**Kick-off: left prosthetic hand with powered wrist, for research**

Research groups, and the prosthetics centres that fit an arm to one volunteer at a time, need a left hand in which every movement can be commanded and measured. We'll build a multi-fingered robotic hand with five digits on a three-axis wrist, ten a year. It's a premium product: function comes before cost.

**Movement**
- 18 independently commanded movements, each with its angle measured; contact force measured at thumb, index and middle fingertips and in the palm.
- Fingers curl at least 80° at the knuckle and 90° at the middle joint. Index, ring and little finger spread at least 20°.
- Wrist: at least 80° of rotation, 50° of flexion and 15° of deviation each way, at 90°/s unloaded.
- Flat hand to fist within 1.5 s, unloaded.

**Loads**
- 2 kg carried in a wrap grip, with the wrist in any position.
- 20 N at the index and middle fingertips, 30 N at the thumb tip.
- 100 N leaned on the palm; a 30 N knock on the side of a straight finger.
- A grip holds without battery current, and a helper can open it with a simple tool when power has failed.

**Size and interface**
- At most 1.35 kg, 400 mm from arm flange to middle fingertip, and 105 mm across the palm without the thumb.
- The arm's flange is 40 mm across, with a 20 mm locating bore and four M3 screws on a 32 mm circle. Its L-coded M12 plug brings 14.8 V, 16 A at most, and CAN. Apart from the locating spigot and the socket, nothing of ours may sit above the flange.

**Use**
Dry laboratories, no glove. Centres must be able to change one digit themselves with hand tools.

**Our shop**
We're a precision machine shop with three-axis mills, so each further face costs a set-up. One technician assembles. Ten a year pays for only the simplest tooling.

The designer's answer:

## What the loads ask of each joint

Carrying governs the wrist. The 2 kg sits up to 112 mm from the flexion axis. With 0.7 kg of hand taken at the same distance, 2.7 kg × 9.81 × 0.112 m = 3.0 Nm, continuously. Rotation sees about the same when the wrist is flexed.

Leaning on the palm is a static case: 100 N × 102 mm = 10.2 Nm at the flexion axis. No motor of this size pushes that back, so the gearing has to hold it.

Fingertip forces are short pushes, followed by a hold. The current may stop then, so every digit drive needs to lock.

## Where 15 digit drives can go

A complete digit drive (10 mm motor, gearhead, worm and driver board) is 50 mm long. That length decides most of the layout.

| Choice | Alternative | Why it loses |
|---|---|---|
| Motors in the palm, behind the knuckles | Motors in the forearm | The rotation motor fills the forearm. Another 50 mm makes over 400 mm overall, and 30 cords would cross two wrist axes |
| Cord to the middle joint | Motor in the finger | 50 mm doesn't fit a 42 mm phalanx |
| Cord | Push rod | The driving wheel turns 208°; a crank has a dead point within 180° |
| Worm that locks | Spur gears and a brake | Under 2 mm is free between the driver boards and the spread pivots' lugs |
| Last finger joint coupled by a link | Its own motor | The middle phalanx is 26 mm long |
| Deviation axis 26 mm ahead of flexion | Crossing axes | The deviation worm's housing reaches 23 mm to the side and would hit the boss round the flexion pivot |

Five digits with two drives each, three spreads, two thumb-base axes and three wrist axes make 18. Four coupled fingertip joints bring the joints to 22.

## Two motors in a 21.5 mm finger pitch

Each knuckle block holds two motors side by side, 20.2 mm over both. A 12 mm motor would need 24 mm. Their worms mesh with two wheels on one 3 mm knuckle pin. The first wheel turns the proximal link. The second runs free and pulls a 1 mm UHMWPE cord on a 6.5 mm radius.

The cord passes the knuckle, so its wheel turns by the sum of both joint angles, and both motors share the knuckle's moment. On a half-bent finger, 20 N at the very tip needs 20 N × (55 + 0.97 × 31 mm) = 1.7 Nm at the cord wheel, the second term coming through the coupled joint. The cord then pulls 260 N; I estimate that a stopper knot holds 780 N. A screw-adjusted shoe takes up slack.

## Torque against need

| Axis | Need | Steady / two seconds |
|---|---|---|
| Finger cord wheel | 1.7 Nm | 0.8 / 2.2 Nm |
| Thumb swing | 30 N × cos 35° × 96 mm = 2.4 Nm | 1.0 / 2.6 Nm |
| Wrist flexion | 3.0 Nm | 3.7 / 6.6 Nm |
| Wrist rotation | 3.0 Nm | 4.0 / 6.7 Nm |

Digit wheels have 25 teeth, 1,600:1 with the gearhead. The thumb base gets 30 teeth, because 25 would give only 2.2 Nm. The index and ring spreads also get 30: a 30 N side knock on the pad, 136 mm from the pivot, puts 544 N on a thrust bearing rated 590 N, where 25 teeth would put 653 N.

## Making the worms lock and last

The lead angle is 5°, so a worm locks above a friction of tan 5° × cos 20°, about 0.08. Steel on steel in lithium EP grease should give 0.10 or more. Grease with MoS2 or PTFE is forbidden.

At 2.2 Nm a wheel carries 352 N. Shared by two teeth, the root stress is 352 / (2 × 2.8 × 0.5 × 0.31) = 405 MPa. That is too much for bronze, so wheels are 42CrMo4 at 45 HRC, tinned for running in. A grip's thrust goes through a ball bearing into the motor's nose and a cross pin, so the gearhead's output carries none. A shim sets the end play. A slot in the digit worm's free end takes a screwdriver; 90° of wheel takes 6¼ turns.

## A wrist that leads can pass

Flexion and deviation have 16 mm motors and 27-tooth worm wheels, joined by a windowed ring. Leaning on the palm puts 10.2 Nm / 10.8 mm = 944 N on a thrust bearing rated 1,590 N.

Rotation uses a 22 mm gearmotor with a roller clutch and a 48:17 spur pair round a hollow spindle. Its bearings stand 27 mm apart: 100 N × 203.5 / 27 = 754 N, about 820 N with the hand's weight, against 1,040 N.

Battery leads run through the spindle's 7 mm bore into a clamp on the rotation axis, so they twist and don't sweep. A supply pair, CAN and the deviation drive's own leads go on to the hand. Fine leads follow the sides of the fingers, and each digit ends in one plug. All drives at rated current take 15 × 0.62 + 2 × 1.9 + 1.8 = 14.9 A.

## Pieces at ten a year

| Family | Material | Process | What it asks of the shape |
|---|---|---|---|
| Frame, blocks, links, plates, housings | aluminium 7075-T6 | milled, two to six set-ups | inner corners with cutter radii |
| Worms, joint pins | stainless 420 | turned, hardened, ground | plain journals |
| Wheels | 42CrMo4 | hobbed with a throat, hardened | broached hexagon |
| Bushes | phosphor bronze | turned, tinned | one size for all finger joints |
| Coupling links | spring steel 301 | laser, eyes reamed | flat |
| Palm shell, covers, tip carriers | resin | printed | supports on hidden faces |
| Pads, palm strip | NR, NBR | pressed in two-part moulds | a parting line at the foot |
| Lead clamp at the spindle | PA12 | powder printed | rounded mouth |

Bought parts include gearmotors made to order, bearings, cord, magnets, Hall angle sensors, force sensors and screws.

## Building it and changing a finger

The wrist is built outward from the coupler. Each finger is finished on the bench with drives, cord and leads, then pinned or screwed into the palm; the thumb gets its leads in place. The hand's controller, its other harnesses and the shell follow.

To change the index, ring or little finger, take off the shell, pull the finger's plug, remove the spread housing, loosen a set screw and draw one pin. The thumb leaves its yoke once its plug and pin are out and its leads are cut free of the glue on the palm. The middle finger carries the bridge under the controller, so both come off first.

## Check against the brief

| Target | Result | Verdict |
|---|---|---|
| 18 movements, angles, touch | 18 drives and angle sensors; three tips, four palm cells | met |
| Finger curl 80° / 90° | 90° / 100° | met |
| Spread 20° | 25°, 25°, 50°; the little finger must move before the ring finger | met |
| Wrist 80° / 50° / 15°, 90°/s | 90° / 60° / 20°, 120°/s | met |
| Fist in 1.5 s | 190° at 168°/s = 1.1 s | met |
| 2 kg | 3.0 of 3.7 Nm at flexion; the fingers' grip is unproved | to be tested |
| 20 N and 30 N at the tips | two seconds of drive, then locked; a fully curled finger has no margin: its knuckle drive must push back with about 1.8 Nm, and 2.2 Nm less a fifth for the bush's friction is no more. It needs a stronger drive, or the buyer's word on full curl, not yet asked | open; the rest to be tested |
| 100 N on the palm | bearings hold; printed shell unproved | to be tested |
| 30 N side knock | 544 of 590 N on the bearing, 585 N at the very tip; from the other side a bronze bush's flange takes it | to be tested |
| Hold without current | rests on the grease's friction | to be tested |
| Opening without power | screwdriver turns the gearhead backwards | to be tested |
| 1.35 kg | 1.2 kg, from guesses of 0.7 kg for the hand and 0.5 kg for the wrist; the pieces' masses have to be added up | not shown |
| 400 mm, 105 mm | 354 mm; 96 mm with the lead loop | met |
| Arm flange and plug, 16 A | 40 mm, 20 mm spigot, four M3 on 32 mm, only spigot and socket above; 15.0 A with the boards' own 0.1 A. The 15 A fuse leaves no room: it carries about 11 A for long, so firmware has to cap the drives' sum | met, but for the fuse |
| Digit change with hand tools | as above, slower for the middle finger; the gear mesh has to be set again | to be tested |
| Cost | | not costed |

There are no seals, and dry laboratories need none. These weak spots stay open until release:
- No slip clutch against overload: a knock at the very tip leaves a spread's bearing 5 N, so it needs a clutch or a larger bearing.
- No large capacitor at the motor drivers: the voltage peaks there must be shown to stay under the bridges' 20 V, or capacitors added.
- Gearmotor ratings that are calculated until the first set arrives and is measured.

design.py (build123d, millimetres) builds the pieces and their assembly, and ends with product, the parts list, where each made piece names the folder of its shop programs. Its other words: bodies: what moves as one, the first standing still; joins: how the copies of a body hold; joints: a tree, each at 0 in the pose drawn; loops: pins that close a linkage; couples: gears, screws, belts and cables; order: each copy with the way it comes from, and how far; show: about six seconds of the product at work; stands: false if it is held, hung or bolted down; mounted: what a wall, door or bench holds; part_of: the larger machine; yearly: how many are made in a year; spec: the ratings, loads, sizes and flows of such a product; drives: what moves each axis; tools: tool points with their payload; harnesses: wires and cables with their ends, holds and runs, cut to length. Part 1 of 4:

FILE: design.py
"""Left prosthetic research hand on a three-axis wrist: 22 joints, 18 motors, palm up."""
import functools
import math
from collections import defaultdict, namedtuple

from build123d import *


# A link's own frame: x along it, y along its joint axis, z toward the palm side. Flexion turns x toward z.

# ---- Pose
WRIST_HEIGHT = 56.6
WRIST_FLEXION = -13
THUMB_CMC, THUMB_MCP, THUMB_IP = -7, 0, 35

# ---- Worm drives
# Along the worm from its middle: thread, neck, thrust bearing, the pin through the motor's nose, the motor's face, tang.
# The worm's journals run in a bush in front and in the motor's nose. A grip thrusts it back, onto a thrust ball bearing;
# drives that are loaded both ways have a second one in front, and the others bear on the flange of the bush there.
# A shim behind the bearing sets the end play: the seat's depth is measured with the worm in it, and the shim is chosen in steps of 0.05, from none to 0.45.
Drive = namedtuple("Drive", "module worm_d thread neck_d neck journal_d seat_d thrust both_ways pin_d pin_x pin_r face tang tang_l tang_w motor_d motor_l wheel_w hexagon")
SMALL = Drive(module=0.5, worm_d=5.8, thread=3.5, neck_d=4.4, neck=5, journal_d=3, seat_d=8, thrust=3.5, both_ways=False, pin_d=1.5, pin_x=9.9, pin_r=2.5,
              face=11.5, tang=12.7, tang_l=2, tang_w=1.6, motor_d=10, motor_l=28, wheel_w=2.8, hexagon=5.5)
BASE = SMALL._replace(both_ways=True)
LARGE = Drive(module=0.8, worm_d=9.6, thread=5.5, neck_d=7.4, neck=7, journal_d=6, seat_d=12, thrust=4.5, both_ways=True, pin_d=2, pin_x=13.2, pin_r=4.3,
              face=15, tang=17.5, tang_l=3, tang_w=3, motor_d=16, motor_l=30, wheel_w=5, hexagon=10)
WORMS = {"Digit": SMALL, "Thumb": BASE, "Wrist": LARGE}
SHIM_T = 0.2
SHIMS = {"Digit": (4, SMALL.seat_d, SHIM_T), "Wrist": (LARGE.journal_d, LARGE.seat_d, SHIM_T)}  # DIN 988
RELEASE_SLOT = (1.1, 0.9)  # in a digit worm's end: a screwdriver opens the grip when the power has failed
DIGIT_TEETH, THUMB_TEETH, WRIST_TEETH = 25, 30, 27
PRESSURE_ANGLE, BACKLASH = 20, 0.06
ROOT_RISE = 0.2  # toward a wheel's faces its flanks follow the worm, and its roots only so far
DIGIT_A = (SMALL.worm_d + SMALL.module * DIGIT_TEETH) / 2
THUMB_A = (SMALL.worm_d + SMALL.module * THUMB_TEETH) / 2
WRIST_A = (LARGE.worm_d + LARGE.module * WRIST_TEETH) / 2
# A round driver board stands on each motor's eight pins, and has three pads for its leads opposite: diameter, circle of holes, their angles apart and their sizes
Driver = namedtuple("Driver", "d hole_r pin_pitch pad_pitch pin_hole pad_hole")
DIGIT_DRIVER = Driver(d=10, hole_r=3.9, pin_pitch=18, pad_pitch=21, pin_hole=0.5, pad_hole=0.6)
WRIST_DRIVER = Driver(d=14, hole_r=5.8, pin_pitch=13, pad_pitch=17, pin_hole=0.6, pad_hole=0.7)
DRIVER_T, DRIVER_GAP = 0.8, 1.2
# A wrist driver's bridge loses 0.65 W at rated current and 1.8 at peak. A gap pad leads that into an aluminium cap on the motor's tail: the chip stands 12 and 32 K above it.
BRIDGE_CHIP, BRIDGE_CHIP_X, GAP_PAD_T = (7, 5, 1), 0.4, 0.5
HOOD_D, HOOD_BORE, HOOD_SEAT, HOOD_FLOOR, HOOD_OPEN = 16, 14.5, 2, 0.8, 4.2
HOOD_ROOM = DRIVER_GAP + DRIVER_T + BRIDGE_CHIP[2] + GAP_PAD_T

# ---- Fits
RUN, SLIP, BOND, PRESS, END_PLAY, LEAD_IN = 0.03, 0.04, 0.03, 0.012, 0.05, 0.3  # BOND: the gap for retaining compound
PIN_D, FLAT_X, FLAT_W = 3, 1.2, 2
BUSH_D, BUSH_L, BUSH_BODY, BUSH_FLANGE_D, BUSH_FLANGE_T = 4.5, 2.4, 1.8, 6.4, 0.4  # BUSH_L: its bore in a cheek
MAGNET_D, MAGNET_T, MAGNET_GAP = 2, 1, 0.3
MAGNET_PROUD = 0.8  # the magnet stands clear of its steel pin, which would otherwise short its field
SENSOR_D, SENSOR_T, SENSOR_PILOT = 6, 1.4, 0.5  # the pilot centres it in the bush's bore; its zero is programmed afterwards
DOWEL_D, DOWEL_L, DOWEL_HOLE = 2, 6, 4.5
PITCHES = {1.6: 0.35, 2: 0.4, 2.5: 0.45, 3: 0.5, 4: 0.7}
CLEAR = {1.6: 1.8, 2: 2.2, 2.5: 2.7, 3: 3.2, 4: 4.3}

# ---- Fingers: the knuckle's place in the palm, link lengths, angles as drawn, spread range
Finger = namedtuple("Finger", "x y proximal middle tip mcp pip spread")
FINGER_PITCH, MIDDLE_Y, KNUCKLE_Z = 21.5, 12.5, 3
FINGERS = {"index": Finger(135, MIDDLE_Y + FINGER_PITCH, 42, 26, 31, -5, 46, (0, 25)),
           "middle": Finger(136, MIDDLE_Y, 50, 26, 31, -13, 44, None),
           "ring": Finger(133, MIDDLE_Y - FINGER_PITCH, 42, 26, 25, -10, 68, (-25, 0)),
           "little": Finger(127.5, MIDDLE_Y - 2 * FINGER_PITCH, 29, 17, 16, 2, 36, (-50, 0))}
MCP_RANGE, PIP_RANGE = (-18, 90), (0, 100)
SPREAD_LEVER = 47  # from the spread pivot to the knuckle
SPREAD_TEETH = {"index": THUMB_TEETH, "ring": THUMB_TEETH, "little": DIGIT_TEETH}  # the long fingers take the larger wheel, against knocks from the side
KNUCKLE_R, KNUCKLE_IN, WORM_Y = 7.5, 7, 5.1
KNUCKLE_OUT = KNUCKLE_IN + BUSH_L
CHIN_R, BOSS_R = 4.5, 5.3
CHIN_X = 8
SPINE_LOW = BOSS_R - DIGIT_A
SPINE_TOP = SPINE_LOW + 3.5
ARM_TOP = -BOSS_R - DIGIT_A
ARM_LOW = ARM_TOP - 1.6
ARM_SEAT = ARM_TOP - 3.5
TAIL_R = 4.2
HUB_R, LINK_H, LINK_START = 5.8, 5.5, 8.8
TONGUE = (SMALL.wheel_w / 2 - WORM_Y, -1)
PIP_R, PIP_IN = 7, 5.6
PIP_OUT = PIP_IN + BUSH_L
MIDDLE_W, MIDDLE_H, FINGER_SET_Y = 5.1, 4.5, -3
DIP_R = 5.5
PIP_HUB_R, PIP_HEEL, PIP_STOP = 5.2, 7.2, 3  # a heel on the hub stops the joint so many degrees past straight
WEB_LOW, WEB_TOP, POCKET_W, POCKET_START, POCKET_END = 2.5, 3.7, 6.2, 12.5, 9
COVER_TOP, COVER_SCREW_Y = 8.4, -4.1
SIGHT_HOLE = (3, 24.5)  # the cord shows through the middle finger's cover
THUMB_WAIST = (12, 26, 6.9)  # a scallop in each edge of the thumb's cover
CORD_D, CORD_R, CORD_Y, PULLEY_R, PULLEY_HALF = 1, 6.5, 1.2, 6.9, 0.9
KNOT_D, KNOT_X, KNOT_TAIL, KNOT_ROOM, RAMP_R = 3, 2.2, (-3.5, 1.4, 1.1), 3.2, 2
KNUCKLE_CLOCK, PIP_CLOCK = 228, 30  # at half travel the pulleys' knots lie in the middle of the cord's wrap
# Two screws draw a polished shoe and the extensor cord up into the link: 3 mm of cord over 7 of travel. Its crown is 16 cords across
SHOE_R, SHOE_L, SHOE_W, SHOE_H, SHOE_TOP, SHOE_BAR, SHOE_SCREW = 8, 10, 2.6, 2.5, -3, (3.5, 7.6), 2.2
SHOE_SCREWS_Y = (CORD_Y - SHOE_SCREW, CORD_Y + SHOE_SCREW)
CRANK_A, CRANK_A_ANGLE, CRANK_B, CRANK_B_ANGLE, DIP_STRAIGHT = 4.9, 0, 4.8, 70, -8  # coupling link
COUPLER_T, COUPLER_Y, LINK_PIN_D, LINK_PIN_HEAD = 1, PIP_OUT + 0.15, 2, (3, 0.35)
CLIP_GROOVE_D, CLIP_D, CLIP_T = 1.5, 4, 0.4  # DIN 6799
NOSE_LOW, NOSE_SEAT, NOSE_TOP, CARRIER_TOP, CORE_TOP = -4.5, -2.7, -1, 0.8, 4
CONNECTOR_BOX, CONNECTOR_T = (0.3, -5.5, 5.3, 5.5, 0.5), 2.9
Tip = namedtuple("Tip", "start end half high screw nose")
FINGER_TIP = Tip(start=6.2, end=31, half=8.2, high=8, screw=18, nose=22)
RING_TIP = Tip(start=6.2, end=25, half=8, high=7.5, screw=18, nose=22)
LITTLE_TIP = Tip(start=8, end=16.5, half=4.5, high=4.2, screw=11.5, nose=14.5)
THUMB_TIP = Tip(start=11, end=33, half=12, high=8.5, screw=22, nose=26)

# ---- Thumb
CMC_X, SWING_Y, SWING_Z = 65, 19.5, 18.4
THUMB_TWIST, THUMB_OFFSET, THUMB_METACARPAL, THUMB_PROXIMAL = 35, (-2, 9.8), 17.5, 35
SWING_RANGE, CMC_RANGE, IP_RANGE = (-60, 30), (-25, 30), (0, 90)
THUMB_SPINE, THUMB_SET_Y, SWING_SET_X = 12.6, 2.9, 14.8
YOKE_FRONT, YOKE_BACK, YOKE_R = -1.9, 4.9, 4.4
METACARPAL_IN, METACARPAL_OUT, METACARPAL_TOP = SMALL.wheel_w / 2, YOKE_BACK - BUSH_FLANGE_T - 0.1, THUMB_METACARPAL - 8.6
SWING_WHEEL_X, SWING_NECK = 18, (10, 15, 3)
POST_X = CMC_X - SMALL.face
POST_SCREWS = [(62, -4), (62, 2.5)]
SWING_SCREWS, SWING_SINK = [(81, 21.4), (81, 27.2)], 2.6  # from the back of the hand
POST_KEY, SWING_KEY = (53, -2, 65, 0.5), (78, 23.3, 85, 25.9)  # ribs on the frame keep both ends of the swing axis in line

# ---- Palm, inside
FRAME_TOP = KNUCKLE_Z + SPINE_LOW - BUSH_FLANGE_T - 0.1
FRAME_LOW = KNUCKLE_Z + ARM_TOP + BUSH_FLANGE_T + 0.1
NECK_X, NECK_W = 39, 7
THUMB_BAY = 77.6  # the thumb's motors sweep up to 77
MOTOR_BAY = 75.8  # the deviation motor's cap ends at 75.3
HEEL_SCREWS = [(42.8, 0), (49, 0)]
MIDDLE_SCREWS, MIDDLE_SEATS, MIDDLE_FLOOR = (-51, -45.5), (SPINE_TOP - 1.5, SPINE_TOP + 1.2), KNUCKLE_Z + SPINE_LOW
MIDDLE_END = MIDDLE_SCREWS[0] - 3.4
BOX_HALF = SPINE_TOP + SMALL.wheel_w / 2 + KNUCKLE_Z - FRAME_TOP
BOX_SCREWS = [(x, -DIGIT_A - 7) for x in (-4.4, 1.5)]
BOX_KEY, KEY_H = (-4.5, -13.6, -1.5, -5.5), 0.8  # a rib on the frame takes a spread worm's thrust; the housing slides along it to set the mesh
BOX_THREAD, BRACKET_T = 5.2, 0.8
BRIDGE_X, BRIDGE_T, BRIDGE_SCREW_Y = 110, 5, 3.6
BRIDGE_ENDS, BRIDGE_REST, BRIDGE_EYE = (-37, 43), 12, 16
BOARD_Z, BOARD_T = 7.4, 1
BOARD_PLAN = [(90, -38.5, 0.5), (107.2, -38.5, 0.5), (107.2, -31.7, 0.5), (112.5, -31.7, 0.5), (112.5, 39.2, 1), (107.2, 39.2, 0.5), (107.2, 42, 0.5), (90, 42, 0.5)]
BOARD_SCREWS = [(BRIDGE_X, y) for y in (-19.7, -6, 23.6)] + [(92.5, 23)]

# ---- Shell: outer sections (y, z) from the little finger's side over the palm to the thumb's side
SHELL_ROWS = {16: [(-30, -9), (-30, 3), (-26, 12), (-16, 19.5), (0, 23), (15, 25.5), (24, 23.5), (29, 14), (30, -9)],
              36: [(-31, -9), (-31, 3), (-27, 13), (-16, 20.5), (0, 24), (15, 26.5), (24, 24.5), (30, 14), (31, -9)],
              55: [(-37.5, -9), (-37, 4.5), (-32, 15), (-18, 22), (0, 25), (16, 27.5), (28, 25.5), (34, 15), (35, -9)],
              72: [(-41.5, -9), (-41.5, 7), (-36.5, 18.5), (-21, 23.5), (0, 26.5), (17, 29), (33, 27.5), (40, 17), (41, -9)],
              85: [(-42.5, -9), (-42.5, 9), (-37, 21.5), (-22, 24), (0, 25.5), (17, 28.5), (35, 27), (43, 17), (44, -9)],
              98: [(-43, -9), (-43, 9), (-37.5, 20), (-22, 22), (0, 22.5), (19, 24), (38, 24.5), (46, 17), (46.5, -9)],
              111: [(-42.5, -9), (-42, 5), (-37, 15), (-22, 17), (0, 18), (20, 20.5), (40, 23.5), (47, 17), (47.5, -9)],
              124: [(-42, -9), (-41, 1), (-36, 8), (-22, 10), (0, 11), (20, 15.5), (41, 21.5), (48, 16), (48.5, -9)]}
SHELL_T, GRIP_T = 1.6, 2.8
GRIP_PLAN = [(62, -12, 4), (112.5, -16, 4), (112.5, 31, 4), (87, 31, 4), (87, 12, 4), (62, 12)]  # the wall is thicker where the grip presses
SHELL_SIDE = [(20, 35), (20, 8, 2), (27.5, 5, 3), (31, -6, 1.5), (68, -2, 30), (89, 4.8, 10), (104.5, 4.8, 1), (105, 11, 2), (122, 10.5), (122, 35)]
SHELL_PLAN = [(20.2, -50), (111, -50), (115, -34, 6), (118.5, -5, 40), (118.5, 25, 40), (120.5, 45, 3), (116, 55), (45, 55), (45, 25), (20.2, 25, 4)]
SHELL_CORNER = [(109, 5), (114, 14, 4), (123, 21), (123, 5)]
THUMB_CUT = [(30, 60), (31, 20, 8), (36, 3.5, 6), (72.5, 1, 8), (75.5, 31, 10), (84, 38, 6), (87, 60)]
SHELL_SEAM = [(43, -27), (44.4, -4, 1), (65, -7.6), (65, -8.3), (45.1, -4.8, 0.5), (43.7, -27)]
SHELL_NOTCH = (28.5, 6.5, 38, 11.5, 2.5)  # in the cuff's edge, where the thumb's leads rise
SHELL_SCREWS, SHELL_SEAT = [(55.5, -4), (70, -4)], 21
SHELL_POSTS = list(zip(BOARD_SCREWS[1:], (17.4, 20.6, 25.6)))  # they stand on the board's screws and carry the grip
STRIP_PLAN = [(88.5, -34.5, 1), (94.5, -3, 40), (96.5, 37, 3), (113.5, 40, 1), (112.5, 6, 40), (106, -35, 1)]
FLEX_PLAN = [(87.3, -36, 1), (93.6, -3, 40), (96.3, 37.2, 3), (113.9, 40.3, 1), (113.5, 6, 40), (107.2, -36.5, 1)]
FLEX_TAIL, FLEX_T, STRIP_T, FILM_GAP = (94, 103.5), 0.3, 1, 0.03
STRIP_VENT = (101.8, -15, 102.9, -10.5, 0.55)
TAPE_X, TAPE_T = (19, 30), 0.1
STRIP_LOW = 2 * FILM_GAP + FLEX_T
LABEL_PLAN, LABEL_T = [(20.6, -26.5), (21, 3), (36, 3), (34.5, -27)], 0.15

# ---- Wrist
DEVIATION_X, DEVIATION_Z = 26, -9.7
RING_R, RING_BORE, RING_HALF, RING_FLAT = 17, 24, 6, 16
RING_BOSS, FLEXION_Y = 21, 23.5
WRIST_ARM_IN, WRIST_ARM_OUT, WRIST_ARM_R = 26.3, 31, 8
PIVOT_D, PIVOT_HEAD, PIVOT_PILOT, PIVOT_THREAD, PIVOT_RELIEF = 6, (8, 1.6), 3.5, 5.4, (3, 1.4)
WRIST_BUSH_D, WRIST_BUSH_L = 12, 4
PIVOT_SEAT, ARM_SCREW_SINK = WRIST_ARM_OUT - WRIST_BUSH_L, 3.5
SPIGOT_D, SPIGOT_Y = 7.6, PIVOT_SEAT - 0.1
ROTATION_RANGE, FLEXION_RANGE, DEVIATION_RANGE, OVERRUN = 90, 60, 20, 2  # lugs stop each wrist axis so far past its range
FLEXION_SENSOR_X, DEVIATION_SENSOR_Y, ROTATION_SENSOR_Z = -8.6, 9.5, 13.7
STRAP_T, STRAP_SCREWS, STRAP_HALF, STRAP_ROOT = 2.5, (-3, 3), 5.6, 6.8
STRAP_DOWEL_D, STRAP_DOWELS = 2.5, [(side * 3.6, side * 3.6) for side in (-1, 1)]  # they take the strap's side load: 500 N each at rated torque, 170 MPa of shear at peak
TOWER_R, TOWER_LOW, TOWER_TOP = 7.8, -4.5, RING_FLAT - 0.4
HOUSING_R, HOUSING_END, HOUSING_BOSS, HEEL_TOP, HEEL_EDGE_R = 7.5, 12.5, 7, 3, 5
CLAMP_X, CLAMP_W, CLAMP_TOP, CLAMP_SQUEEZE, CLAMP_SCREWS = 37, 4.4, 6.3, 0.2, (-8, -3.6)
CLAMP_LEADS = {"data": 1.9, "motor": 2.3, "supply": 3.3}
CLAMP_GROOVES = {"data": (-12, HEEL_TOP + 0.85), "motor": (-18, DEVIATION_Z + HOUSING_R + 1.1), "supply": (-WRIST_A - HOUSING_R - 1.6, -8)}
PLATE_IN, PLATE_OUT, PLATE_LOW, PLATE_R, NEAR_END, FAR_END = 17.5, 20.5, -7.4, 3, -10.5, -11.9
ARM_DOWELS, HUB_DOWELS = [(-18.5, z) for z in (-4.4, 4.4)], [(-94, 3.5), (-77, 6)]
ARM_SCREW_X, BULKHEAD_X, FAR_SCREW_X, BULKHEAD_T = -15.2, -22.5, -34, 5.5
TIE_AT, TIE_D, TIE_CAP_D = (-46.5, 11.5), 7, 18
WRIST_BOARD_Z, WRIST_BOARD_T, WRIST_BOARD_BOX = 17.3, 1.2, (-103.5, -17, -19.5, 17)
WRIST_BOARD_WAIST = (-59, -50.5, 4)  # the supply leads pass through its two notches
WRIST_BOARD_SCREWS = [(x, y) for x in (-100.5, BULKHEAD_X) for y in (-14, 14)]
BOARD_POST, BOARD_POST_GAP = 2.75, 2  # the board lies on four posts, so far round its screws; the copper of its underside keeps this gap from them
CAPACITOR_D, CAPACITOR_L, CAPACITOR_AT = 10, 22, (-52, 19.6)
CAPACITOR_TIE, FAR_TOP = (3.2, -55, 17.4), 21  # the hole for the tie that holds the capacitor's leads

# ---- Rotator and coupler
SPUR_MODULE, GEAR_TEETH, PINION_TEETH, SPUR_W = 0.6, 48, 17, 6
ROTATOR_A = SPUR_MODULE * (GEAR_TEETH + PINION_TEETH) / 2
HUB_BACK, HUB_FRONT, HUB_TOP, WALL_BACK, WALL_FRONT = -104, -72, 12.5, -64.5, -59.5
GEAR_X = HUB_FRONT + 1
SPINDLE, SPINDLE_SHOULDER = (12, 21, 5), 7.2  # bearing 6801: 1,040 N at rest, and 100 N on the palm gives it 820
HUB_SCREWS = [(-100, 8), (-100, -4), (-76, -4)]
ROTATOR_MOTOR = (22, 38)
# The pinion runs between two bearings of its own, 695 and 687 (430 and 510 N at rest; peak torque gives them 230 and 265); the motor's hexagon floats in it and gives torque only
PINION_REAR, PINION_FRONT, PINION_SHOULDER = (5, 13, 4), (7, 14, 3.5), 0.7
PINION_HEX, PINION_FLOAT, PINION_SOCKET, PINION_CHIP_ROOM = 4, 0.1, 6, 2
PINION_TIGHT = 0.006  # m5
PINION_END = WALL_BACK + PINION_FRONT[2]
CASE_BACK, CASE_TOP = HUB_FRONT - PINION_REAR[2] - 1, -15.8
ROTATOR_SCREW_R, ROTATOR_SCREW_ANGLES, ROTATOR_THREAD = 9.5, (-90, -30, 30, 90), 4  # four of the six M2 holes in the gearhead's face, counted from below
STOP_PIN_D, STOP_PIN_R = 3, 14.5
FLANGE_X, FLANGE_D, FLANGE_T, FLANGE_PILOT, FLANGE_PCD, CABLE_BORE = HUB_BACK - 2.2, 40, 4, 20, 32, 7  # arm flange: 20 g6 pilot, 4 x M3 on a 32 circle
CABLE_MOUTH_R = 0.8
# A clamp under the cross tie grips the sleeved battery leads on the rotator's axis, so that they twist over 65 mm and stand clear of the spindle
LEAD_GRIP, LEAD_JAWS, LEAD_FLARE, LEAD_HALF, LEAD_CAP_T, LEAD_SPLIT, LEAD_SCREW_Y = 5.2 - CLAMP_SQUEEZE, (-3, 4), 2.6, 7.2, 4.4, 0.3, 4.8
SOCKET_X, SOCKET_THREAD = FLANGE_X - FLANGE_T - 6, 4
PLUG_AT = (-12.5, 2.5, 0)


# ---- Tapped holes: size, mouth, direction, length of thread; blind ones are drilled three pitches deeper
Tap = namedtuple("Tap", "d at way length blind pitch", defaults=(True, None))
UP, DOWN, AHEAD, BACK, FAR, NEAR = (0, 0, 1), (0, 0, -1), (1, 0, 0), (-1, 0, 0), (0, 1, 0), (0, -1, 0)


def frame(origin, x, z):
    return Plane(origin, x_dir=x, z_dir=z).location


def point(place, *at):
    return tuple((place * Pos(*at)).position)


def way(place, along):
    return tuple((place * Pos(*along)).position - place.position)


def flexed(angle):
    return Rot(0, -angle, 0)


def set_screw_tap(at, r, out):
    """From the outside of a hub of radius r down to the flat on its pin."""
    return Tap(1.6, tuple(Vector(at) + Vector(out) * r), tuple(-v for v in out), r - FLAT_X, False)


# A drive's frame: the wheel turns about y, the worm lies under it along x, the motor points to -x.
SPREAD_PIVOTS = {name: (f.x - SPREAD_LEVER, f.y) for name, f in FINGERS.items() if f.spread}
SPREAD_DRIVES = {"index": frame((*SPREAD_PIVOTS["index"], FRAME_LOW - BOX_HALF), AHEAD, FAR),
                 "ring": frame((*SPREAD_PIVOTS["ring"], FRAME_LOW - BOX_HALF), AHEAD, NEAR),
                 "little": frame((*SPREAD_PIVOTS["little"], FRAME_TOP + BOX_HALF), NEAR, AHEAD)}
SPREAD_BOXES = {name: place * Pos(0, 0, SMALL.module * (DIGIT_TEETH - SPREAD_TEETH[name]) / 2) for name, place in SPREAD_DRIVES.items()}
SWING_DRIVE = frame((CMC_X + SWING_WHEEL_X, SWING_Y, SWING_Z), FAR, UP)
DEVIATION_DRIVE = frame((DEVIATION_X, 0, DEVIATION_Z), BACK, FAR)
FLEXION_DRIVE = Pos(0, FLEXION_Y, 0)
THUMB_FACING = (math.sin(math.radians(THUMB_TWIST)), -math.cos(math.radians(THUMB_TWIST)), 0)
THUMB_KNUCKLE = frame((*THUMB_OFFSET, THUMB_METACARPAL), UP, THUMB_FACING)
METACARPAL = THUMB_KNUCKLE.inverse()
FRAME_T = FRAME_TOP - FRAME_LOW
TAPS = {
    "knuckle block": [set_screw_tap((-SPREAD_LEVER, 0, (ARM_SEAT + ARM_TOP) / 2), TAIL_R, BACK)],
    "little block": [set_screw_tap((-SPREAD_LEVER, 0, (SPINE_LOW + SPINE_TOP) / 2), TAIL_R, BACK)],
    "middle block": [Tap(2, (BRIDGE_X - FINGERS["middle"].x, y, SPINE_TOP), DOWN, SPINE_TOP - SPINE_LOW, False) for y in (-BRIDGE_SCREW_Y, BRIDGE_SCREW_Y)],
    "thumb block": [set_screw_tap(point(METACARPAL, 0, THUMB_SET_Y, 0), YOKE_R, way(METACARPAL, AHEAD))],
    "proximal link": [set_screw_tap((0, sum(TONGUE) / 2, 0), HUB_R, UP)],
    "cord tensioner": [Tap(1.6, (0, y, 0), DOWN, SHOE_H, False) for y in (-SHOE_SCREW, SHOE_SCREW)],
    "thumb distal link": [set_screw_tap((0, FINGER_SET_Y, 0), PIP_HUB_R, DOWN)],
    "thumb yoke": [set_screw_tap((SWING_SET_X, 0, 0), TAIL_R, UP)],
    "thumb post": [Tap(2, (*at, SHELL_SEAT), DOWN, 4, at == SHELL_SCREWS[0]) for at in SHELL_SCREWS],
    "swing housing": [Tap(2, (*BOARD_SCREWS[-1], BOARD_Z), DOWN, 4, False)] + [Tap(2.5, (*at, FRAME_TOP), UP, 8, False) for at in SWING_SCREWS],
    "palm frame": [Tap(3, (*at, FRAME_TOP), DOWN, FRAME_T, False) for at in HEEL_SCREWS]
    + [Tap(2.5, (*at, FRAME_TOP), DOWN, 6.6) for at in POST_SCREWS]
    + [Tap(2.5, (FINGERS["middle"].x + x, MIDDLE_Y, MIDDLE_FLOOR), DOWN, 7) for x in MIDDLE_SCREWS]
    + [Tap(2, (*point(place, x, 0, z)[:2], FRAME_TOP if name == "little" else FRAME_LOW), DOWN if name == "little" else UP, BOX_THREAD, name != "little") for name, place in SPREAD_BOXES.items() for x, z in BOX_SCREWS],
    "palm bridge": [Tap(2, (*at, BOARD_Z), DOWN, 4, False) for at in BOARD_SCREWS[:-1]] + [Tap(2, (BRIDGE_X, BRIDGE_ENDS[1], BRIDGE_EYE), NEAR, 3.5, False)],
    "wrist heel": [Tap(2, (CLAMP_X, y, HEEL_TOP), DOWN, 3.6) for y in CLAMP_SCREWS],
    "wrist ring": [Tap(4, (0, side * (SPIGOT_Y - PIVOT_PILOT), 0), (0, -side, 0), PIVOT_THREAD + 1.2) for side in (-1, 1)]
    + [Tap(4, (DEVIATION_X, 0, TOWER_LOW - PIVOT_PILOT), DOWN, TOWER_LOW - PIVOT_PILOT + RING_R, False)]
    + [Tap(2.5, (x, 0, RING_FLAT), DOWN, 4.2, False) for x in STRAP_SCREWS],
    "near plate": [Tap(3, (ARM_SCREW_X, -PLATE_OUT, 0), FAR, PLATE_OUT - PLATE_IN, False)],
    "far plate": [Tap(3, (x, PLATE_OUT, 0), NEAR, PLATE_OUT - PLATE_IN, False) for x in (ARM_SCREW_X, FAR_SCREW_X)],
    "bulkhead": [Tap(3, (BULKHEAD_X, side * PLATE_IN, 0), (0, -side, 0), 7.5) for side in (-1, 1)] + [Tap(2, (*at, WRIST_BOARD_Z), DOWN, 4.6) for at in WRIST_BOARD_SCREWS[2:]],
    "rotator housing": [Tap(3, (x, side * PLATE_IN, z), (0, -side, 0), 4.2) for side in (-1, 1) for x, z in HUB_SCREWS]
    + [Tap(2, (*at, WRIST_BOARD_Z), DOWN, 4.6) for at in WRIST_BOARD_SCREWS[:2]],
    "cross tie": [Tap(4, (0, 0, side * PLATE_IN), (0, 0, -side), 8.5) for side in (-1, 1)] + [Tap(2, (0, TIE_D / 2, side * LEAD_SCREW_Y), NEAR, TIE_D, False) for side in (-1, 1)],
    "coupler": [Tap(3, (*tuple(at.position)[:2], -FLANGE_T), UP, FLANGE_T, False) for at in PolarLocations(FLANGE_PCD / 2, 4, 45)],
}


# ---- Sockets on the two main boards
Socket = namedtuple("Socket", "ref family at facing nets")
VOLTS, SENSOR_RAIL = 14.8, "+3V3_SENSORS"
SUPPLY, CAN, SERVICE, DRIVER_NETS = ["GND", "VM"], ["CANH", "CANL"], ["SWDIO", "SWCLK", "GND", "NRST"], ["VM", "LINK", "GND"]
SUPPLY_PADS, CAN_PADS, SERVICE_PADS = [(92.9, -16.4), (92.9, -13.3)], [(92.9, -10.6), (92.9, -8.7)], [(98, -4.5 + 1.5 * k) for k in range(len(SERVICE))]


def net(*words):
    return "_".join(words).upper().replace(" ", "_")


def driver_nets(*joints):
    """Each driver has its own fused supply."""
    return [name for joint in joints for name in (net(joint, "VM"), net(joint, "LINK"), "GND")]


def sensor_nets(*joints):
    return [SENSOR_RAIL, "GND", *[net(joint, "SENSE") for joint in joints]]


def digit_nets(name, *sensors):
    return driver_nets(name + " MCP", name + " cord wheel") + sensor_nets(*[f"{name} {sensor}" for sensor in ("MCP", *sensors)])


def numbered(sockets):
    return {name: Socket(f"J{k}", *socket) for k, (name, socket) in enumerate(sockets.items(), 1)}


# All stand on top of their board. Sockets of one size have one order of pins, so a plug in the wrong one harms nothing.
HAND_SOCKETS = numbered({
    **{joint: ("SH", (92.9, y), UP, driver_nets(joint) + sensor_nets(joint)) for joint, y in (("little spread", -33), ("thumb swing", -23), ("thumb CMC", -2.7))},
    "thumb": ("SH", (92.9, 11.4), UP, digit_nets("thumb", "IP", "touch")),
    "spread": ("SH", (92.9, 33.8), UP, driver_nets("index spread", "ring spread") + sensor_nets("index spread", "ring spread")),
    "palm": ("SH", (102.5, -2), UP, [SENSOR_RAIL, *[net("palm", cell, "SENSE") for cell in "1234"]]),
    **{name: ("SH", (101.2, y), AHEAD, digit_nets(name, "PIP", *touch)) for name, y, *touch in (("index", 31.5, "touch"), ("middle", 10, "touch"), ("ring", -13.6), ("little", -28))}})
WRIST_SOCKETS = numbered({
    "arm": ("XT30 male", (-88, 8.4), AHEAD, ["GND", "VIN"]), "hand": ("XT30 female", (-87.5, -8.4), AHEAD, ["GND", "HAND_VM"]), "capacitor": ("PH", (-34.3, 3), FAR, ["GND", "CAP_VM"]),
    "arm CAN": ("SH", (-42.5, 4), BACK, CAN), "hand CAN": ("SH", (-42.5, -4), BACK, CAN),
    "wrist rotation motor": ("PH", (-42.5, -12), BACK, driver_nets("wrist rotation")), "wrist rotation sensor": ("SH", (-100.2, 0), UP, sensor_nets("wrist rotation")),
    "wrist flexion motor": ("PH", (-42.5, 12), BACK, driver_nets("wrist flexion")), "wrist flexion sensor": ("SH", (-34.7, -13), AHEAD, sensor_nets("wrist flexion")),
    "wrist deviation motor": ("PH", (-26, -4), AHEAD, driver_nets("wrist deviation")), "wrist deviation sensor": ("SH", (-26, 7), AHEAD, sensor_nets("wrist deviation"))})


def middle_link_taps(length):
    return [set_screw_tap((x, FINGER_SET_Y, 0), r, DOWN) for x, r in ((0, PIP_HUB_R), (length, MIDDLE_H))]


# ---- Sketches and features
def outline(*corners):
    """A closed outline through corners (u, v), each rounded by a third number."""
    spots, path = [Vector(*c[:2]) for c in corners], []
    for k, corner in enumerate(corners):
        at = spots[k]
        a, b = (spots[k - 1] - at).normalized(), (spots[(k + 1) % len(spots)] - at).normalized()
        r, half = (corner[2] if len(corner) > 2 else 0), math.acos(max(-1, min(1, a.dot(b)))) / 2
        path.append([at + a * r / math.tan(half), at + (a + b).normalized() * (r / math.sin(half) - r), at + b * r / math.tan(half)] if r else [at])
    with BuildSketch(mode=Mode.PRIVATE) as sketch:
        with BuildLine():
            for before, corner in zip(path[-1:] + path, path):
                if (corner[0] - before[-1]).length > 1e-6:
                    Line(before[-1], corner[0])
                if len(corner) == 3:
                    ThreePointArc(*corner)
        make_face()
    return sketch.sketch


def oblong(u0, v0, u1, v1, r=0):
    return outline((u0, v0, r), (u1, v0, r), (u1, v1, r), (u0, v1, r))


def mirrored(*corners):
    """An outline that is symmetric about u, from its upper half."""
    return outline(*corners, *[(c[0], -c[1], *c[2:]) for c in reversed(corners)])


def disc(d, u=0, v=0):
    with BuildSketch(mode=Mode.PRIVATE) as sketch:
        with Locations((u, v)):
            Circle(d / 2)
    return sketch.sketch


def hexagon(flats, u=0, v=0):
    with BuildSketch(mode=Mode.PRIVATE) as sketch:
        with Locations((u, v)):
            RegularPolygon(flats / 2, 6, major_radius=False)
    return sketch.sketch


def polar(r, angle):
    return r * math.cos(math.radians(angle)), r * math.sin(math.radians(angle))


def pad(axis, start, end, *sketches, mode=Mode.ADD):
    """Extrudes sketches along an axis: drawn in (y, z) for "x", (x, z) for "y" and (x, y) for "z"."""
    plane, along = {"x": (Plane.YZ.offset(start), AHEAD), "y": (Plane.XZ.offset(-start), FAR), "z": (Plane.XY.offset(start), UP)}[axis]
    for sketch in sketches:
        extrude(plane * sketch, end - start, dir=along, mode=mode)


def pocket(axis, start, end, *sketches):
    pad(axis, start, end, *sketches, mode=Mode.SUBTRACT)


def through(axis, *sketches):
    pocket(axis, -200, 200, *sketches)


def trim(axis, sketch):
    pad(axis, -200, 200, sketch, mode=Mode.INTERSECT)


def hole(d, at, along, depth):
    extrude(Plane(at, z_dir=along) * disc(d), depth, dir=along, mode=Mode.SUBTRACT)


def bearing_seat(d, at, along, depth):
    """A bore with a lead-in at its mouth."""
    section = Plane(at, z_dir=along).location * (Plane.XZ * outline((0, 0), (d / 2 + LEAD_IN, 0), (d / 2, LEAD_IN), (d / 2, depth), (0, depth)))
    revolve(section, Axis(at, along), mode=Mode.SUBTRACT)


def sensor_seat(at, along):
    hole(BUSH_D, at, along, SENSOR_PILOT + 0.1)


def tapped(taps):
    for tap in taps:
        pitch = tap.pitch or PITCHES[tap.d]
        hole(tap.d, tap.at, tap.way, tap.length)
        if tap.blind:
            hole(tap.d - pitch, tap.at, tap.way, tap.length + 3 * pitch)


def turned(profile):
    """Revolves a profile of (radius, z) about z."""
    revolve(Plane.XZ * outline(*profile), Axis.Z)


def hexagon_bore(flats, low, high):
    """A broached hexagon along z, countersunk at both ends."""
    through("z", hexagon(flats))
    for z, out in ((low, -1), (high, 1)):
        r = flats / 2 + LEAD_IN
        revolve(Plane.XZ * outline((0, z), (r, z), (r - 1, z - out), (0, z - out)), Axis.Z, mode=Mode.SUBTRACT)


def keyway(key):
    """The groove under a piece that slides along x on a rib of the palm frame."""
    through("x", oblong(key[1] - SLIP / 2, FRAME_TOP, key[3] + SLIP / 2, FRAME_TOP + KEY_H + 0.1))


def bush_seat(drive):
    """From the worm's middle to the face under its bush's flange."""
    return drive.neck + (drive.thrust + 0.1) * drive.both_ways + BUSH_FLANGE_T


def worm_bore(drive, place, a, clock=0, beyond=4):
    """One seat for thrust bearing and motor's nose, the worm's chamber, the seat of its bush, and the hole for the motor's pin."""
    axis = place * Pos(0, 0, -a) * Rot(clock, 0, 0)
    mouth, along = point(axis, -drive.face, 0, 0), way(axis, AHEAD)
    bearing_seat(drive.seat_d, mouth, along, drive.face + (drive.neck + drive.thrust if drive.both_ways else 0.2 - drive.neck))
    hole(BUSH_FLANGE_D + 0.1 if drive.both_ways else drive.worm_d + 2 * drive.module + 0.4, mouth, along, drive.face + bush_seat(drive))
    hole(BUSH_D, mouth, along, drive.face + bush_seat(drive) + beyond)
    hole(drive.pin_d, point(axis, -drive.pin_x, -drive.motor_d, drive.pin_r), way(axis, FAR), 2 * drive.motor_d)


def gear_outline(module, teeth, helix=0, shift=0.0):
    """Involute teeth, the first centred on x; shift: how much further out the worm stands."""
    slant = math.cos(math.radians(helix))
    pitch_r, angle = module * teeth / 2 / slant, math.atan(math.tan(math.radians(PRESSURE_ANGLE)) / slant)
    base, root, tip = pitch_r * math.cos(angle), pitch_r - 1.25 * module + min(shift, ROOT_RISE), pitch_r + module

    def half(r):
        roll = math.acos(min(1, base / r))
        return math.degrees(math.pi / 2 / teeth + (shift * math.tan(angle) - BACKLASH / 2) / pitch_r + math.tan(angle) - angle - math.tan(roll) + roll)

    low = max(base, root + 0.25 * module)
    with BuildSketch(mode=Mode.PRIVATE) as sketch:
        with BuildLine():
            edges = []
            for k in range(teeth):
                at = 360 * k / teeth
                for side in (-1, 1):
                    edges.append(Edge.make_three_point_arc(*[polar(r, at + side * half(r)) for r in (low, (low + tip) / 2, tip)]))
                    edges.append(Edge.make_line(polar(root, at + side * half(low)), polar(low, at + side * half(low))))
                edges.append(Edge.make_line(polar(tip, at - half(tip)), polar(tip, at + half(tip))))
                edges.append(Edge.make_line(polar(root, at + half(low)), polar(root, at + 360 / teeth - half(low))))
            add(edges)
        make_face()
    return sketch.sketch


def lead_angle(drive):
    return round(math.degrees(math.atan(drive.module / drive.worm_d)), 1)


def coupler_length(middle):
    a, b = polar(CRANK_A, CRANK_A_ANGLE), polar(CRANK_B, CRANK_B_ANGLE + DIP_STRAIGHT)
    return round(math.dist(a, (middle + b[0], b[1])), 1)


def dip_pose(middle, pip):
    """The DIP angle and the coupling link's angle to the middle link, at a PIP angle."""
    a = polar(CRANK_A, CRANK_A_ANGLE - pip)
    span, toward = math.dist(a, (middle, 0)), math.degrees(math.atan2(a[1], a[0] - middle)) % 360
    crank = toward - math.degrees(math.acos((span ** 2 + CRANK_B ** 2 - coupler_length(middle) ** 2) / (2 * span * CRANK_B)))
    b = polar(CRANK_B, crank)
    return crank - CRANK_B_ANGLE, math.degrees(math.atan2(b[1] - a[1], middle + b[0] - a[0]))


# ---- Drive pieces
def worm_profile(drive):
    tip, neck, journal, spigot = drive.worm_d / 2 + drive.module, drive.neck_d / 2, (drive.journal_d - RUN) / 2, (PIN_D - RUN) / 2
    end, shoulder = bush_seat(drive) + BUSH_BODY + RELEASE_SLOT[1] * (drive == SMALL), drive.neck + drive.thrust - 0.2
    return [(0, end), (spigot - 0.2, end), (spigot, end - 0.2), *[(spigot, shoulder), (journal - 0.3, shoulder), (journal, shoulder - 0.3)] * (journal > spigot),
            (journal, drive.neck), (neck, drive.neck), (neck, drive.thread),
            (tip - drive.module, drive.thread), (tip, drive.thread - drive.module), (tip, drive.module - drive.thread), (tip - drive.module, -drive.thread),
            (neck, -drive.thread), (neck, -drive.neck), (journal, -drive.neck), (journal, 0.3 - drive.tang), (journal - 0.3, -drive.tang), (0, -drive.tang)]


def worm_groove(drive, r):
    """The width of the worm's groove at a radius."""
    return math.pi * drive.module / 2 + 2 * (r - drive.worm_d / 2) * math.tan(math.radians(PRESSURE_ANGLE))


def make_digit_worm(drive=SMALL):
    lead, root, out = math.pi * drive.module, drive.worm_d / 2 - 1.2 * drive.module, drive.worm_d / 2 + 1.2 * drive.module
    section = Plane.XZ * outline(*[(r, side * worm_groove(drive, r) / 2) for r, side in ((root, -1), (out, -1), (out, 1), (root, 1))])
    turn = Solid.sweep(section.face(), Wire([Edge.make_helix(lead, lead, root)]), is_frenet=True)
    with BuildPart() as worm:
        turned(worm_profile(drive))
        for k in range(-3, 3):
            add(turn.moved(Pos(0, 0, k * lead)), mode=Mode.SUBTRACT, clean=False)
        pocket("z", -drive.tang, drive.tang_l - drive.tang, *[oblong(-5, side * drive.tang_w / 2, 5, side * 5) for side in (-1, 1)])
        if drive == SMALL:
            pocket("z", bush_seat(drive) + BUSH_BODY, drive.face, oblong(-5, -RELEASE_SLOT[0] / 2, 5, RELEASE_SLOT[0] / 2))
    return worm.part


def make_thumb_worm():
    return make_digit_worm(BASE)


def make_wrist_worm():
    return make_digit_worm(LARGE)


def throat(drive, z):
    """How far the worm falls away from the wheel at z from its middle."""
    return math.hypot(drive.worm_d / 2, z) - drive.worm_d / 2


def make_digit_wheel(drive=SMALL, teeth=DIGIT_TEETH):
    """Steel at 45 HRC, as in slow slewing drives: it yields at 1,250 MPa and bears 500 in the roots without end. The teeth wrap round the worm and touch it along a line.
    Peak torque gives 930 MPa on the flanks and 410 in the roots of two teeth; a knock of 30 N on the side of a straight finger gives 630 in the roots."""
    helix = lead_angle(drive)
    twist = math.degrees(math.sin(math.radians(helix)) / (drive.module * teeth / 2))
    with BuildPart() as wheel:
        loft([Pos(0, 0, z) * Rot(0, 0, twist * z) * gear_outline(drive.module, teeth, helix, throat(drive, z)) for z in (-drive.wheel_w / 2, 0, drive.wheel_w / 2)])
        hexagon_bore(drive.hexagon, -drive.wheel_w / 2, drive.wheel_w / 2)
    return wheel.part


def make_thumb_wheel():
    return make_digit_wheel(SMALL, THUMB_TEETH)


def make_wrist_wheel():
    return make_digit_wheel(LARGE, WRIST_TEETH)


SLEEVE_END = WORM_Y + SMALL.wheel_w / 2


def make_wheel_sleeve():
    """Turns on the knuckle pin and ties the second wheel to its pulley."""
    with BuildPart() as sleeve:
        pad("z", -PULLEY_HALF, SLEEVE_END, hexagon(SMALL.hexagon))  # hexagon bar, h11
        through("z", disc(PIN_D))
    return sleeve.part


PULLEY_END = WORM_Y - SMALL.wheel_w / 2
PULLEY_PROFILE = [(0, PULLEY_END), (PULLEY_R - 1.6, PULLEY_END), (PULLEY_R, PULLEY_END - 1.6), (PULLEY_R, -PULLEY_HALF), (0, -PULLEY_HALF)]  # the cone clears the worm
PULLEY_GROOVE = (CORD_R - CORD_D / 2, CORD_Y - CORD_D / 2, CORD_Y + CORD_D / 2)
KNOT_AT = (KNOT_X, (SMALL.hexagon + KNOT_D) / 2, CORD_Y)
RAMP_TOP = KNOT_AT[1] - CORD_D / 2
RAMP_ANGLE = math.degrees(math.asin((RAMP_TOP - RAMP_R) / (PULLEY_GROOVE[0] - RAMP_R)))
RAMP_AT = polar(PULLEY_GROOVE[0] - RAMP_R, RAMP_ANGLE)


def groove(r, low, high):
    revolve(Plane.XZ * oblong(r, low, r + 5, high), Axis.Z, mode=Mode.SUBTRACT)


def make_pulley():
    """Flexor and extensor stay in the groove's plane: each runs over a rounded ramp into a pocket, whose walls keep knots and tails off the worm."""
    with BuildSketch() as ramps:
        add(outline((0, 0), polar(2 * PULLEY_R, RAMP_ANGLE), (0, 2 * PULLEY_R), polar(2 * PULLEY_R, 180 - RAMP_ANGLE)))
        add(oblong(-RAMP_AT[0] - RAMP_R, -RAMP_R, RAMP_AT[0] + RAMP_R, RAMP_TOP, RAMP_R), mode=Mode.SUBTRACT)
    with BuildPart() as pulley:
        turned(PULLEY_PROFILE)
        groove(*PULLEY_GROOVE)
        hexagon_bore(SMALL.hexagon, -PULLEY_HALF, PULLEY_END)
        pocket("z", *PULLEY_GROOVE[1:], ramps.sketch)
        r = KNOT_ROOM / 2
        pocket("y", SMALL.hexagon / 2 - 0.05, PULLEY_R, oblong(-KNOT_X - r, CORD_Y - r, KNOT_X + r, CORD_Y + r, r))
    return pulley.part


def make_cord_tensioner():
    """A shoe with its crown at the origin, and a bar across it for the screws."""
    with BuildPart() as tensioner:
        half = [(SHOE_BAR[0] / 2, SHOE_BAR[1] / 2, 0.5), (SHOE_BAR[0] / 2, SHOE_W / 2, 1.6), (SHOE_L / 2, SHOE_W / 2)]
        pad("z", -SHOE_H, 0, mirrored(*[(-x, *rest) for x, *rest in reversed(half)], *half))
        trim("y", disc(2 * SHOE_R, 0, -SHOE_R))
        fillet(tensioner.edges().filter_by(Axis.Y).group_by(Axis.Z)[1], 0.3)
        tapped(TAPS["cord tensioner"])
    return tensioner.part


BUSH_PROFILE = [(PIN_D / 2, BUSH_BODY), (BUSH_D / 2 - 0.2, BUSH_BODY), ((BUSH_D - BOND) / 2, BUSH_BODY - LEAD_IN), ((BUSH_D - BOND) / 2, 0),
                (BUSH_FLANGE_D / 2, 0), (BUSH_FLANGE_D / 2, -BUSH_FLANGE_T), (PIN_D / 2, -BUSH_FLANGE_T)]


def make_bush():
    with BuildPart() as bush:
        turned(BUSH_PROFILE)
    return bush.part


SPREAD_PIN_OUT = SMALL.wheel_w / 2 + BOX_HALF + BRACKET_T - MAGNET_GAP
SWING_WALL = CMC_X + SWING_WHEEL_X + SMALL.wheel_w / 2 + BUSH_FLANGE_T + 0.1
PIN_LENGTHS = {"knuckle": 2 * (KNUCKLE_OUT - MAGNET_GAP), "finger": 2 * (PIP_OUT - MAGNET_GAP), "swing": 9,
               "spread": SPINE_TOP - ARM_SEAT + SPREAD_PIN_OUT,
               "thumb": YOKE_BACK - YOKE_FRONT + 2 * BUSH_L - MAGNET_GAP + 0.1}
PIN_LENGTHS["flanged"] = PIN_LENGTHS["spread"] + ARM_SEAT - ARM_LOW
PIN_FLATS = {"knuckle": KNUCKLE_OUT - MAGNET_GAP + sum(TONGUE) / 2, "finger": PIP_OUT - MAGNET_GAP + FINGER_SET_Y, "thumb": YOKE_BACK + BUSH_L - MAGNET_GAP - THUMB_SET_Y,
             "swing": SWING_WALL + BUSH_L - MAGNET_GAP - CMC_X - SWING_SET_X, **dict.fromkeys(("spread", "flanged"), SPREAD_PIN_OUT + (SPINE_TOP - SPINE_LOW) / 2)}
PIN_HEADS = {"thumb": [(2.8, 0), (2.8, 0.6), (1.6, 1.4)], "flanged": [(5, 0), (5, 2), (5.6, 2.6), (7.2, 2.6), (7.5, 2.9), (7.5, 4.1), (7.2, 4.4)]}
HEAD_GROOVE = (7, -PIN_LENGTHS["flanged"] - 3.8, -PIN_LENGTHS["flanged"] - 3.2)  # round the rim of the flanged pin


def pin_profile(kind):
    """The magnet's face stands at z = 0, the shank points to -z."""
    r, length = (PIN_D - RUN) / 2, PIN_LENGTHS[kind]
    end = [(r, -length)] + [(u, -length - v) for u, v in PIN_HEADS[kind]] if kind in PIN_HEADS else [(r, 0.3 - length), (r - 0.3, -length)]
    return [(0, -MAGNET_PROUD), (r - 0.15, -MAGNET_PROUD), (r, -MAGNET_PROUD - 0.3), *end, (0, end[-1][1])]


def make_pin(kind):
    with BuildPart() as pin:
        turned(pin_profile(kind))
        if kind == "flanged":
            groove(*HEAD_GROOVE)
        hole(MAGNET_D + 0.05, (0, 0, 0), DOWN, MAGNET_T)
        through("y", oblong(FLAT_X, -PIN_FLATS[kind] - FLAT_W / 2, PIN_D, FLAT_W / 2 - PIN_FLATS[kind]))
    return pin.part


def make_knuckle_pin():
    return make_pin("knuckle")


def make_finger_pin():
    return make_pin("finger")


def make_swing_pin():
    return make_pin("swing")


def make_spread_pin():
    return make_pin("spread")


def make_thumb_pin():
    return make_pin("thumb")


def make_flanged_pin():
    return make_pin("flanged")

# ---- Digits
def knuckle_head(clock=0):
    """Cheeks, wheel pocket and both worm bores, as all five knuckle blocks have them."""
    ledge = CHIN_R - DIGIT_A
    pad("x", -6, CHIN_X, outline((-KNUCKLE_OUT, ledge), (-KNUCKLE_OUT, -DIGIT_A - CHIN_R, 4.2), (KNUCKLE_OUT, -DIGIT_A - CHIN_R, 4.2), (KNUCKLE_OUT, ledge)))
    pad("x", -SMALL.face, -6, outline((-WORM_Y - 5, SPINE_TOP), (-WORM_Y - 5, ARM_LOW, 5), (WORM_Y + 5, ARM_LOW, 5), (WORM_Y + 5, SPINE_TOP)))
    pad("x", -6, -4.2, outline((-WORM_Y - 5, SPINE_LOW), (-WORM_Y - 5, ARM_LOW, 5), (WORM_Y + 5, ARM_LOW, 5), (WORM_Y + 5, SPINE_LOW)))
    pad("y", -KNUCKLE_OUT, KNUCKLE_OUT, outline((-KNUCKLE_R, -6), (KNUCKLE_R, -6), (KNUCKLE_R, KNUCKLE_R, KNUCKLE_R), (-KNUCKLE_R, KNUCKLE_R, KNUCKLE_R)))
    pocket("z", ledge, 10, oblong(-7.9, -KNUCKLE_IN, 12, KNUCKLE_IN, 1.6))
    pocket("z", -7.5, 0, oblong(-5.8, -KNUCKLE_IN, 5.8, KNUCKLE_IN, 1.6))
    pocket("z", -9, 0, oblong(-1, CORD_Y - 1.3, 12, CORD_Y + 0.9, 1.1))  # the cord's way when the finger is bent back
    through("y", disc(BUSH_D))
    for y in (-WORM_Y, WORM_Y):
        worm_bore(SMALL, Pos(0, y, 0), DIGIT_A, clock)


def knuckle_fork(end, r=TAIL_R):
    """The spine over the motors and the guard under them."""
    pad("z", SPINE_LOW, SPINE_TOP, mirrored((end, TAIL_R, r), (-37, TAIL_R, 10), (-20, 8, 10), (-8, 8)))
    pad("z", ARM_LOW, ARM_TOP, mirrored((end if end == -SPREAD_LEVER - TAIL_R else -38, TAIL_R, TAIL_R), (-8, TAIL_R)))
    pocket("z", SPINE_TOP - 1.5, SPINE_TOP, *[oblong(-21, side * 1.4, -12, side * 6, 2.3) for side in (-1, 1)])


def make_knuckle_block():
    """Index and ring finger: the spread wheel sits on the back of the hand."""
    with BuildPart() as block:
        knuckle_fork(-SPREAD_LEVER - TAIL_R)
        knuckle_head()
        pad("z", ARM_SEAT, ARM_TOP, disc(2 * TAIL_R, -SPREAD_LEVER))
        pad("z", ARM_SEAT - SMALL.wheel_w, ARM_SEAT, hexagon(SMALL.hexagon - SLIP, -SPREAD_LEVER))
        through("z", disc(PIN_D, -SPREAD_LEVER))
        tapped(TAPS["knuckle block"])
    return block.part


def make_little_block():
    """Little finger: the spread wheel sits under the shell."""
    with BuildPart() as block:
        knuckle_fork(-SPREAD_LEVER - TAIL_R)
        knuckle_head()
        pad("z", SPINE_TOP, SPINE_TOP + SMALL.wheel_w, Pos(-SPREAD_LEVER, 0) * Rot(0, 0, 90) * hexagon(SMALL.hexagon - SLIP))
        through("z", disc(PIN_D, -SPREAD_LEVER))
        tapped(TAPS["little block"])
    return block.part


def make_middle_block():
    """The middle finger doesn't spread: its spine is screwed between two cheeks on the palm frame, and is thicker where it leaves them."""
    with BuildPart() as block:
        knuckle_fork(MIDDLE_END, 1.5)
        knuckle_head()
        pad("z", SPINE_TOP, MIDDLE_SEATS[1], mirrored((MIDDLE_SCREWS[1] - 2.2, TAIL_R), (-30, TAIL_R, 2)))
        through("z", *[disc(CLEAR[2.5], x) for x in MIDDLE_SCREWS])
        pocket("z", MIDDLE_SEATS[0], SPINE_TOP, disc(5, MIDDLE_SCREWS[0]))
        tapped(TAPS["middle block"])
    return block.part


def thumb_knuckle():
    """The thumb's knuckle, and the neck under it."""
    corners = [point(METACARPAL, x, y, 0)[1:] for x, y in ((-YOKE_R, METACARPAL_IN), (YOKE_R, METACARPAL_IN), (YOKE_R, METACARPAL_OUT))]
    pad("x", -THUMB_SPINE, METACARPAL_TOP - THUMB_METACARPAL, outline((7, SPINE_LOW), (7, 4, 1), *corners, (-7, 4, 1), (-7, SPINE_LOW)))
    pad("z", SPINE_TOP, 3.5, oblong(METACARPAL_TOP - THUMB_METACARPAL, -KNUCKLE_OUT, 0, KNUCKLE_OUT))
    knuckle_head(clock=180)


def make_thumb_block():
    """Knuckle and metacarpal in one: the metacarpal turns in the yoke, and the knuckle is twisted to face the fingers."""
    with BuildPart() as metacarpal:
        pad("y", METACARPAL_IN, METACARPAL_OUT, outline((-YOKE_R, METACARPAL_TOP), (-YOKE_R, -YOKE_R, YOKE_R), (YOKE_R, -YOKE_R, YOKE_R), (YOKE_R, METACARPAL_TOP)))
        pad("y", 0.1 - METACARPAL_IN, METACARPAL_IN, hexagon(SMALL.hexagon - SLIP))
        through("y", disc(PIN_D))
    with BuildPart() as block:
        thumb_knuckle()
        add(METACARPAL * metacarpal.part)
        tapped(TAPS["thumb block"])
    return block.part


def proximal_plan(length, end, r=0):
    return mirrored((LINK_START, 9.2, 1), (0.36 * length + 2, 9.2, 3), (0.36 * length + 6, PIP_OUT, 3), (end, PIP_OUT, r))


def shoe_x(length):
    return max(length / 2, POCKET_START + 3)


def cover_screw_x(length):
    return min(shoe_x(length) + 4, length - POCKET_END - 2.1)


def make_proximal_link(length=FINGERS["index"].proximal):
    with BuildPart() as link:
        pad("y", -10, 10, outline((5, LINK_H), (5, -1.2), (9.9, -1.2, 1.6), (11, -LINK_H, 0.5), (length, -LINK_H), (length, LINK_H)), disc(2 * PIP_R, length))
        trim("z", proximal_plan(length, length + 10))
        through("z", oblong(length - PIP_R - 0.8, -PIP_IN, length + 12, PIP_IN, 1.6))
        shelf = PIP_HEEL * math.sin(math.radians(PIP_STOP))
        pad("z", shelf, shelf + 2.6, Pos(length, 0) * outline((-POCKET_END, -PIP_IN - 1), (-4, -PIP_IN - 1), (-4, -PIP_IN), (-PIP_HUB_R - 0.3, -PIP_IN, 1.1), (-PIP_HUB_R - 0.3, -1.3, 0.5),
                                                              (-PIP_R - 0.8, -1.3, 1.1), (-PIP_R - 0.8, 0), (-POCKET_END, 0)))
        pocket("z", -10, 0, oblong(0, TONGUE[1], length, CORD_Y + SHOE_W / 2 + 0.2))  # the extensor cord's way to the tensioner
        pad("y", *TONGUE, disc(2 * HUB_R), oblong(0, -1.2, LINK_START + 0.1, LINK_H))
        pad("y", TONGUE[0] - SMALL.wheel_w + 0.1, TONGUE[0], hexagon(SMALL.hexagon - SLIP))
        for floor, out in ((WEB_LOW, -10), (WEB_TOP, 10)):
            pocket("z", floor, out, oblong(POCKET_START, -POCKET_W, length - POCKET_END, POCKET_W, 2.1))
        through("y", disc(PIN_D), disc(BUSH_D, length))
        through("z", disc(CLEAR[1.6], cover_screw_x(length), COVER_SCREW_Y), *[disc(CLEAR[1.6], shoe_x(length), y) for y in SHOE_SCREWS_Y])
        if length != THUMB_PROXIMAL:
            pocket("y", 0, 10, Pos(length, 0) * disc(LINK_PIN_D, *polar(CRANK_A, CRANK_A_ANGLE)))
        tapped(TAPS["proximal link"])
    return link.part


def make_long_proximal_link():
    return make_proximal_link(FINGERS["middle"].proximal)


def make_short_proximal_link():
    return make_proximal_link(FINGERS["little"].proximal)


def make_thumb_proximal_link():
    return make_proximal_link(THUMB_PROXIMAL)


def make_proximal_cover(length=FINGERS["index"].proximal):
    with BuildPart() as cover:
        pad("z", LINK_H, COVER_TOP, proximal_plan(length, length - (3 if length == THUMB_PROXIMAL else 6.7), 1))
        fillet(cover.edges().group_by(Axis.Z)[-1], 0.9)
        trim("x", outline((-9.6, 0), (9.6, 0), (9.6, COVER_TOP - 1.6), (4, COVER_TOP - 0.05, 16), (-4, COVER_TOP - 0.05, 16), (-9.6, COVER_TOP - 1.6)))
        pad("z", LINK_H - 1.2, LINK_H, oblong(POCKET_START + 0.2, 0.2 - POCKET_W, length - POCKET_END - 0.2, POCKET_W - 0.2, 2))
        pad("z", WEB_TOP, LINK_H, disc(3.7, cover_screw_x(length), COVER_SCREW_Y))
        r = SCREW_HEADS["ISO4762"][1.6][0] / 2 + 0.2  # a recess keeps the tensioner's screws down while the cord is slack
        pocket("z", 0, LINK_H, oblong(shoe_x(length) - r, SHOE_SCREWS_Y[0] - r, shoe_x(length) + r, SHOE_SCREWS_Y[1] + r, r))
        through("x", oblong(CORD_Y - 0.9, 0, CORD_Y + 0.9, CORD_R + 0.8))
        through("y", disc(2 * PIP_R + 0.7, length))
        hole(1.25, (cover_screw_x(length), COVER_SCREW_Y, WEB_LOW), UP, 4.6)
        slots = [(-4.4, 0.7), (4.4, 0.7)] if length == THUMB_PROXIMAL else [(0, 1)]
        through("z", *[oblong(LINK_START - 2, y - r, LINK_START + 3.4, y + r, r) for y, r in slots])
        if length == FINGERS["middle"].proximal:
            through("z", disc(*SIGHT_HOLE))
        if length == THUMB_PROXIMAL:
            d, x, half = THUMB_WAIST
            through("z", *[disc(d, x, side * (half + d / 2)) for side in (-1, 1)])
    return cover.part


def make_long_proximal_cover():
    return make_proximal_cover(FINGERS["middle"].proximal)


def make_short_proximal_cover():
    return make_proximal_cover(FINGERS["little"].proximal)


def make_thumb_proximal_cover():
    return make_proximal_cover(THUMB_PROXIMAL)


def pulley_hub(low, high):
    """The tongue, heel and hexagon by which a link hangs in the proximal link's fork."""
    pad("y", -MIDDLE_W, -PULLEY_HALF, disc(2 * PIP_HUB_R), oblong(0, low, LINK_START + 0.5, high), outline((0, 0), (-PIP_HEEL, 0), (*polar(PIP_HEEL, 198), 1), polar(PIP_HUB_R, 242)))
    pad("y", -PULLEY_HALF, MIDDLE_W, Rot(0, 0, PIP_CLOCK) * hexagon(SMALL.hexagon - SLIP))
    through("y", disc(PIN_D))
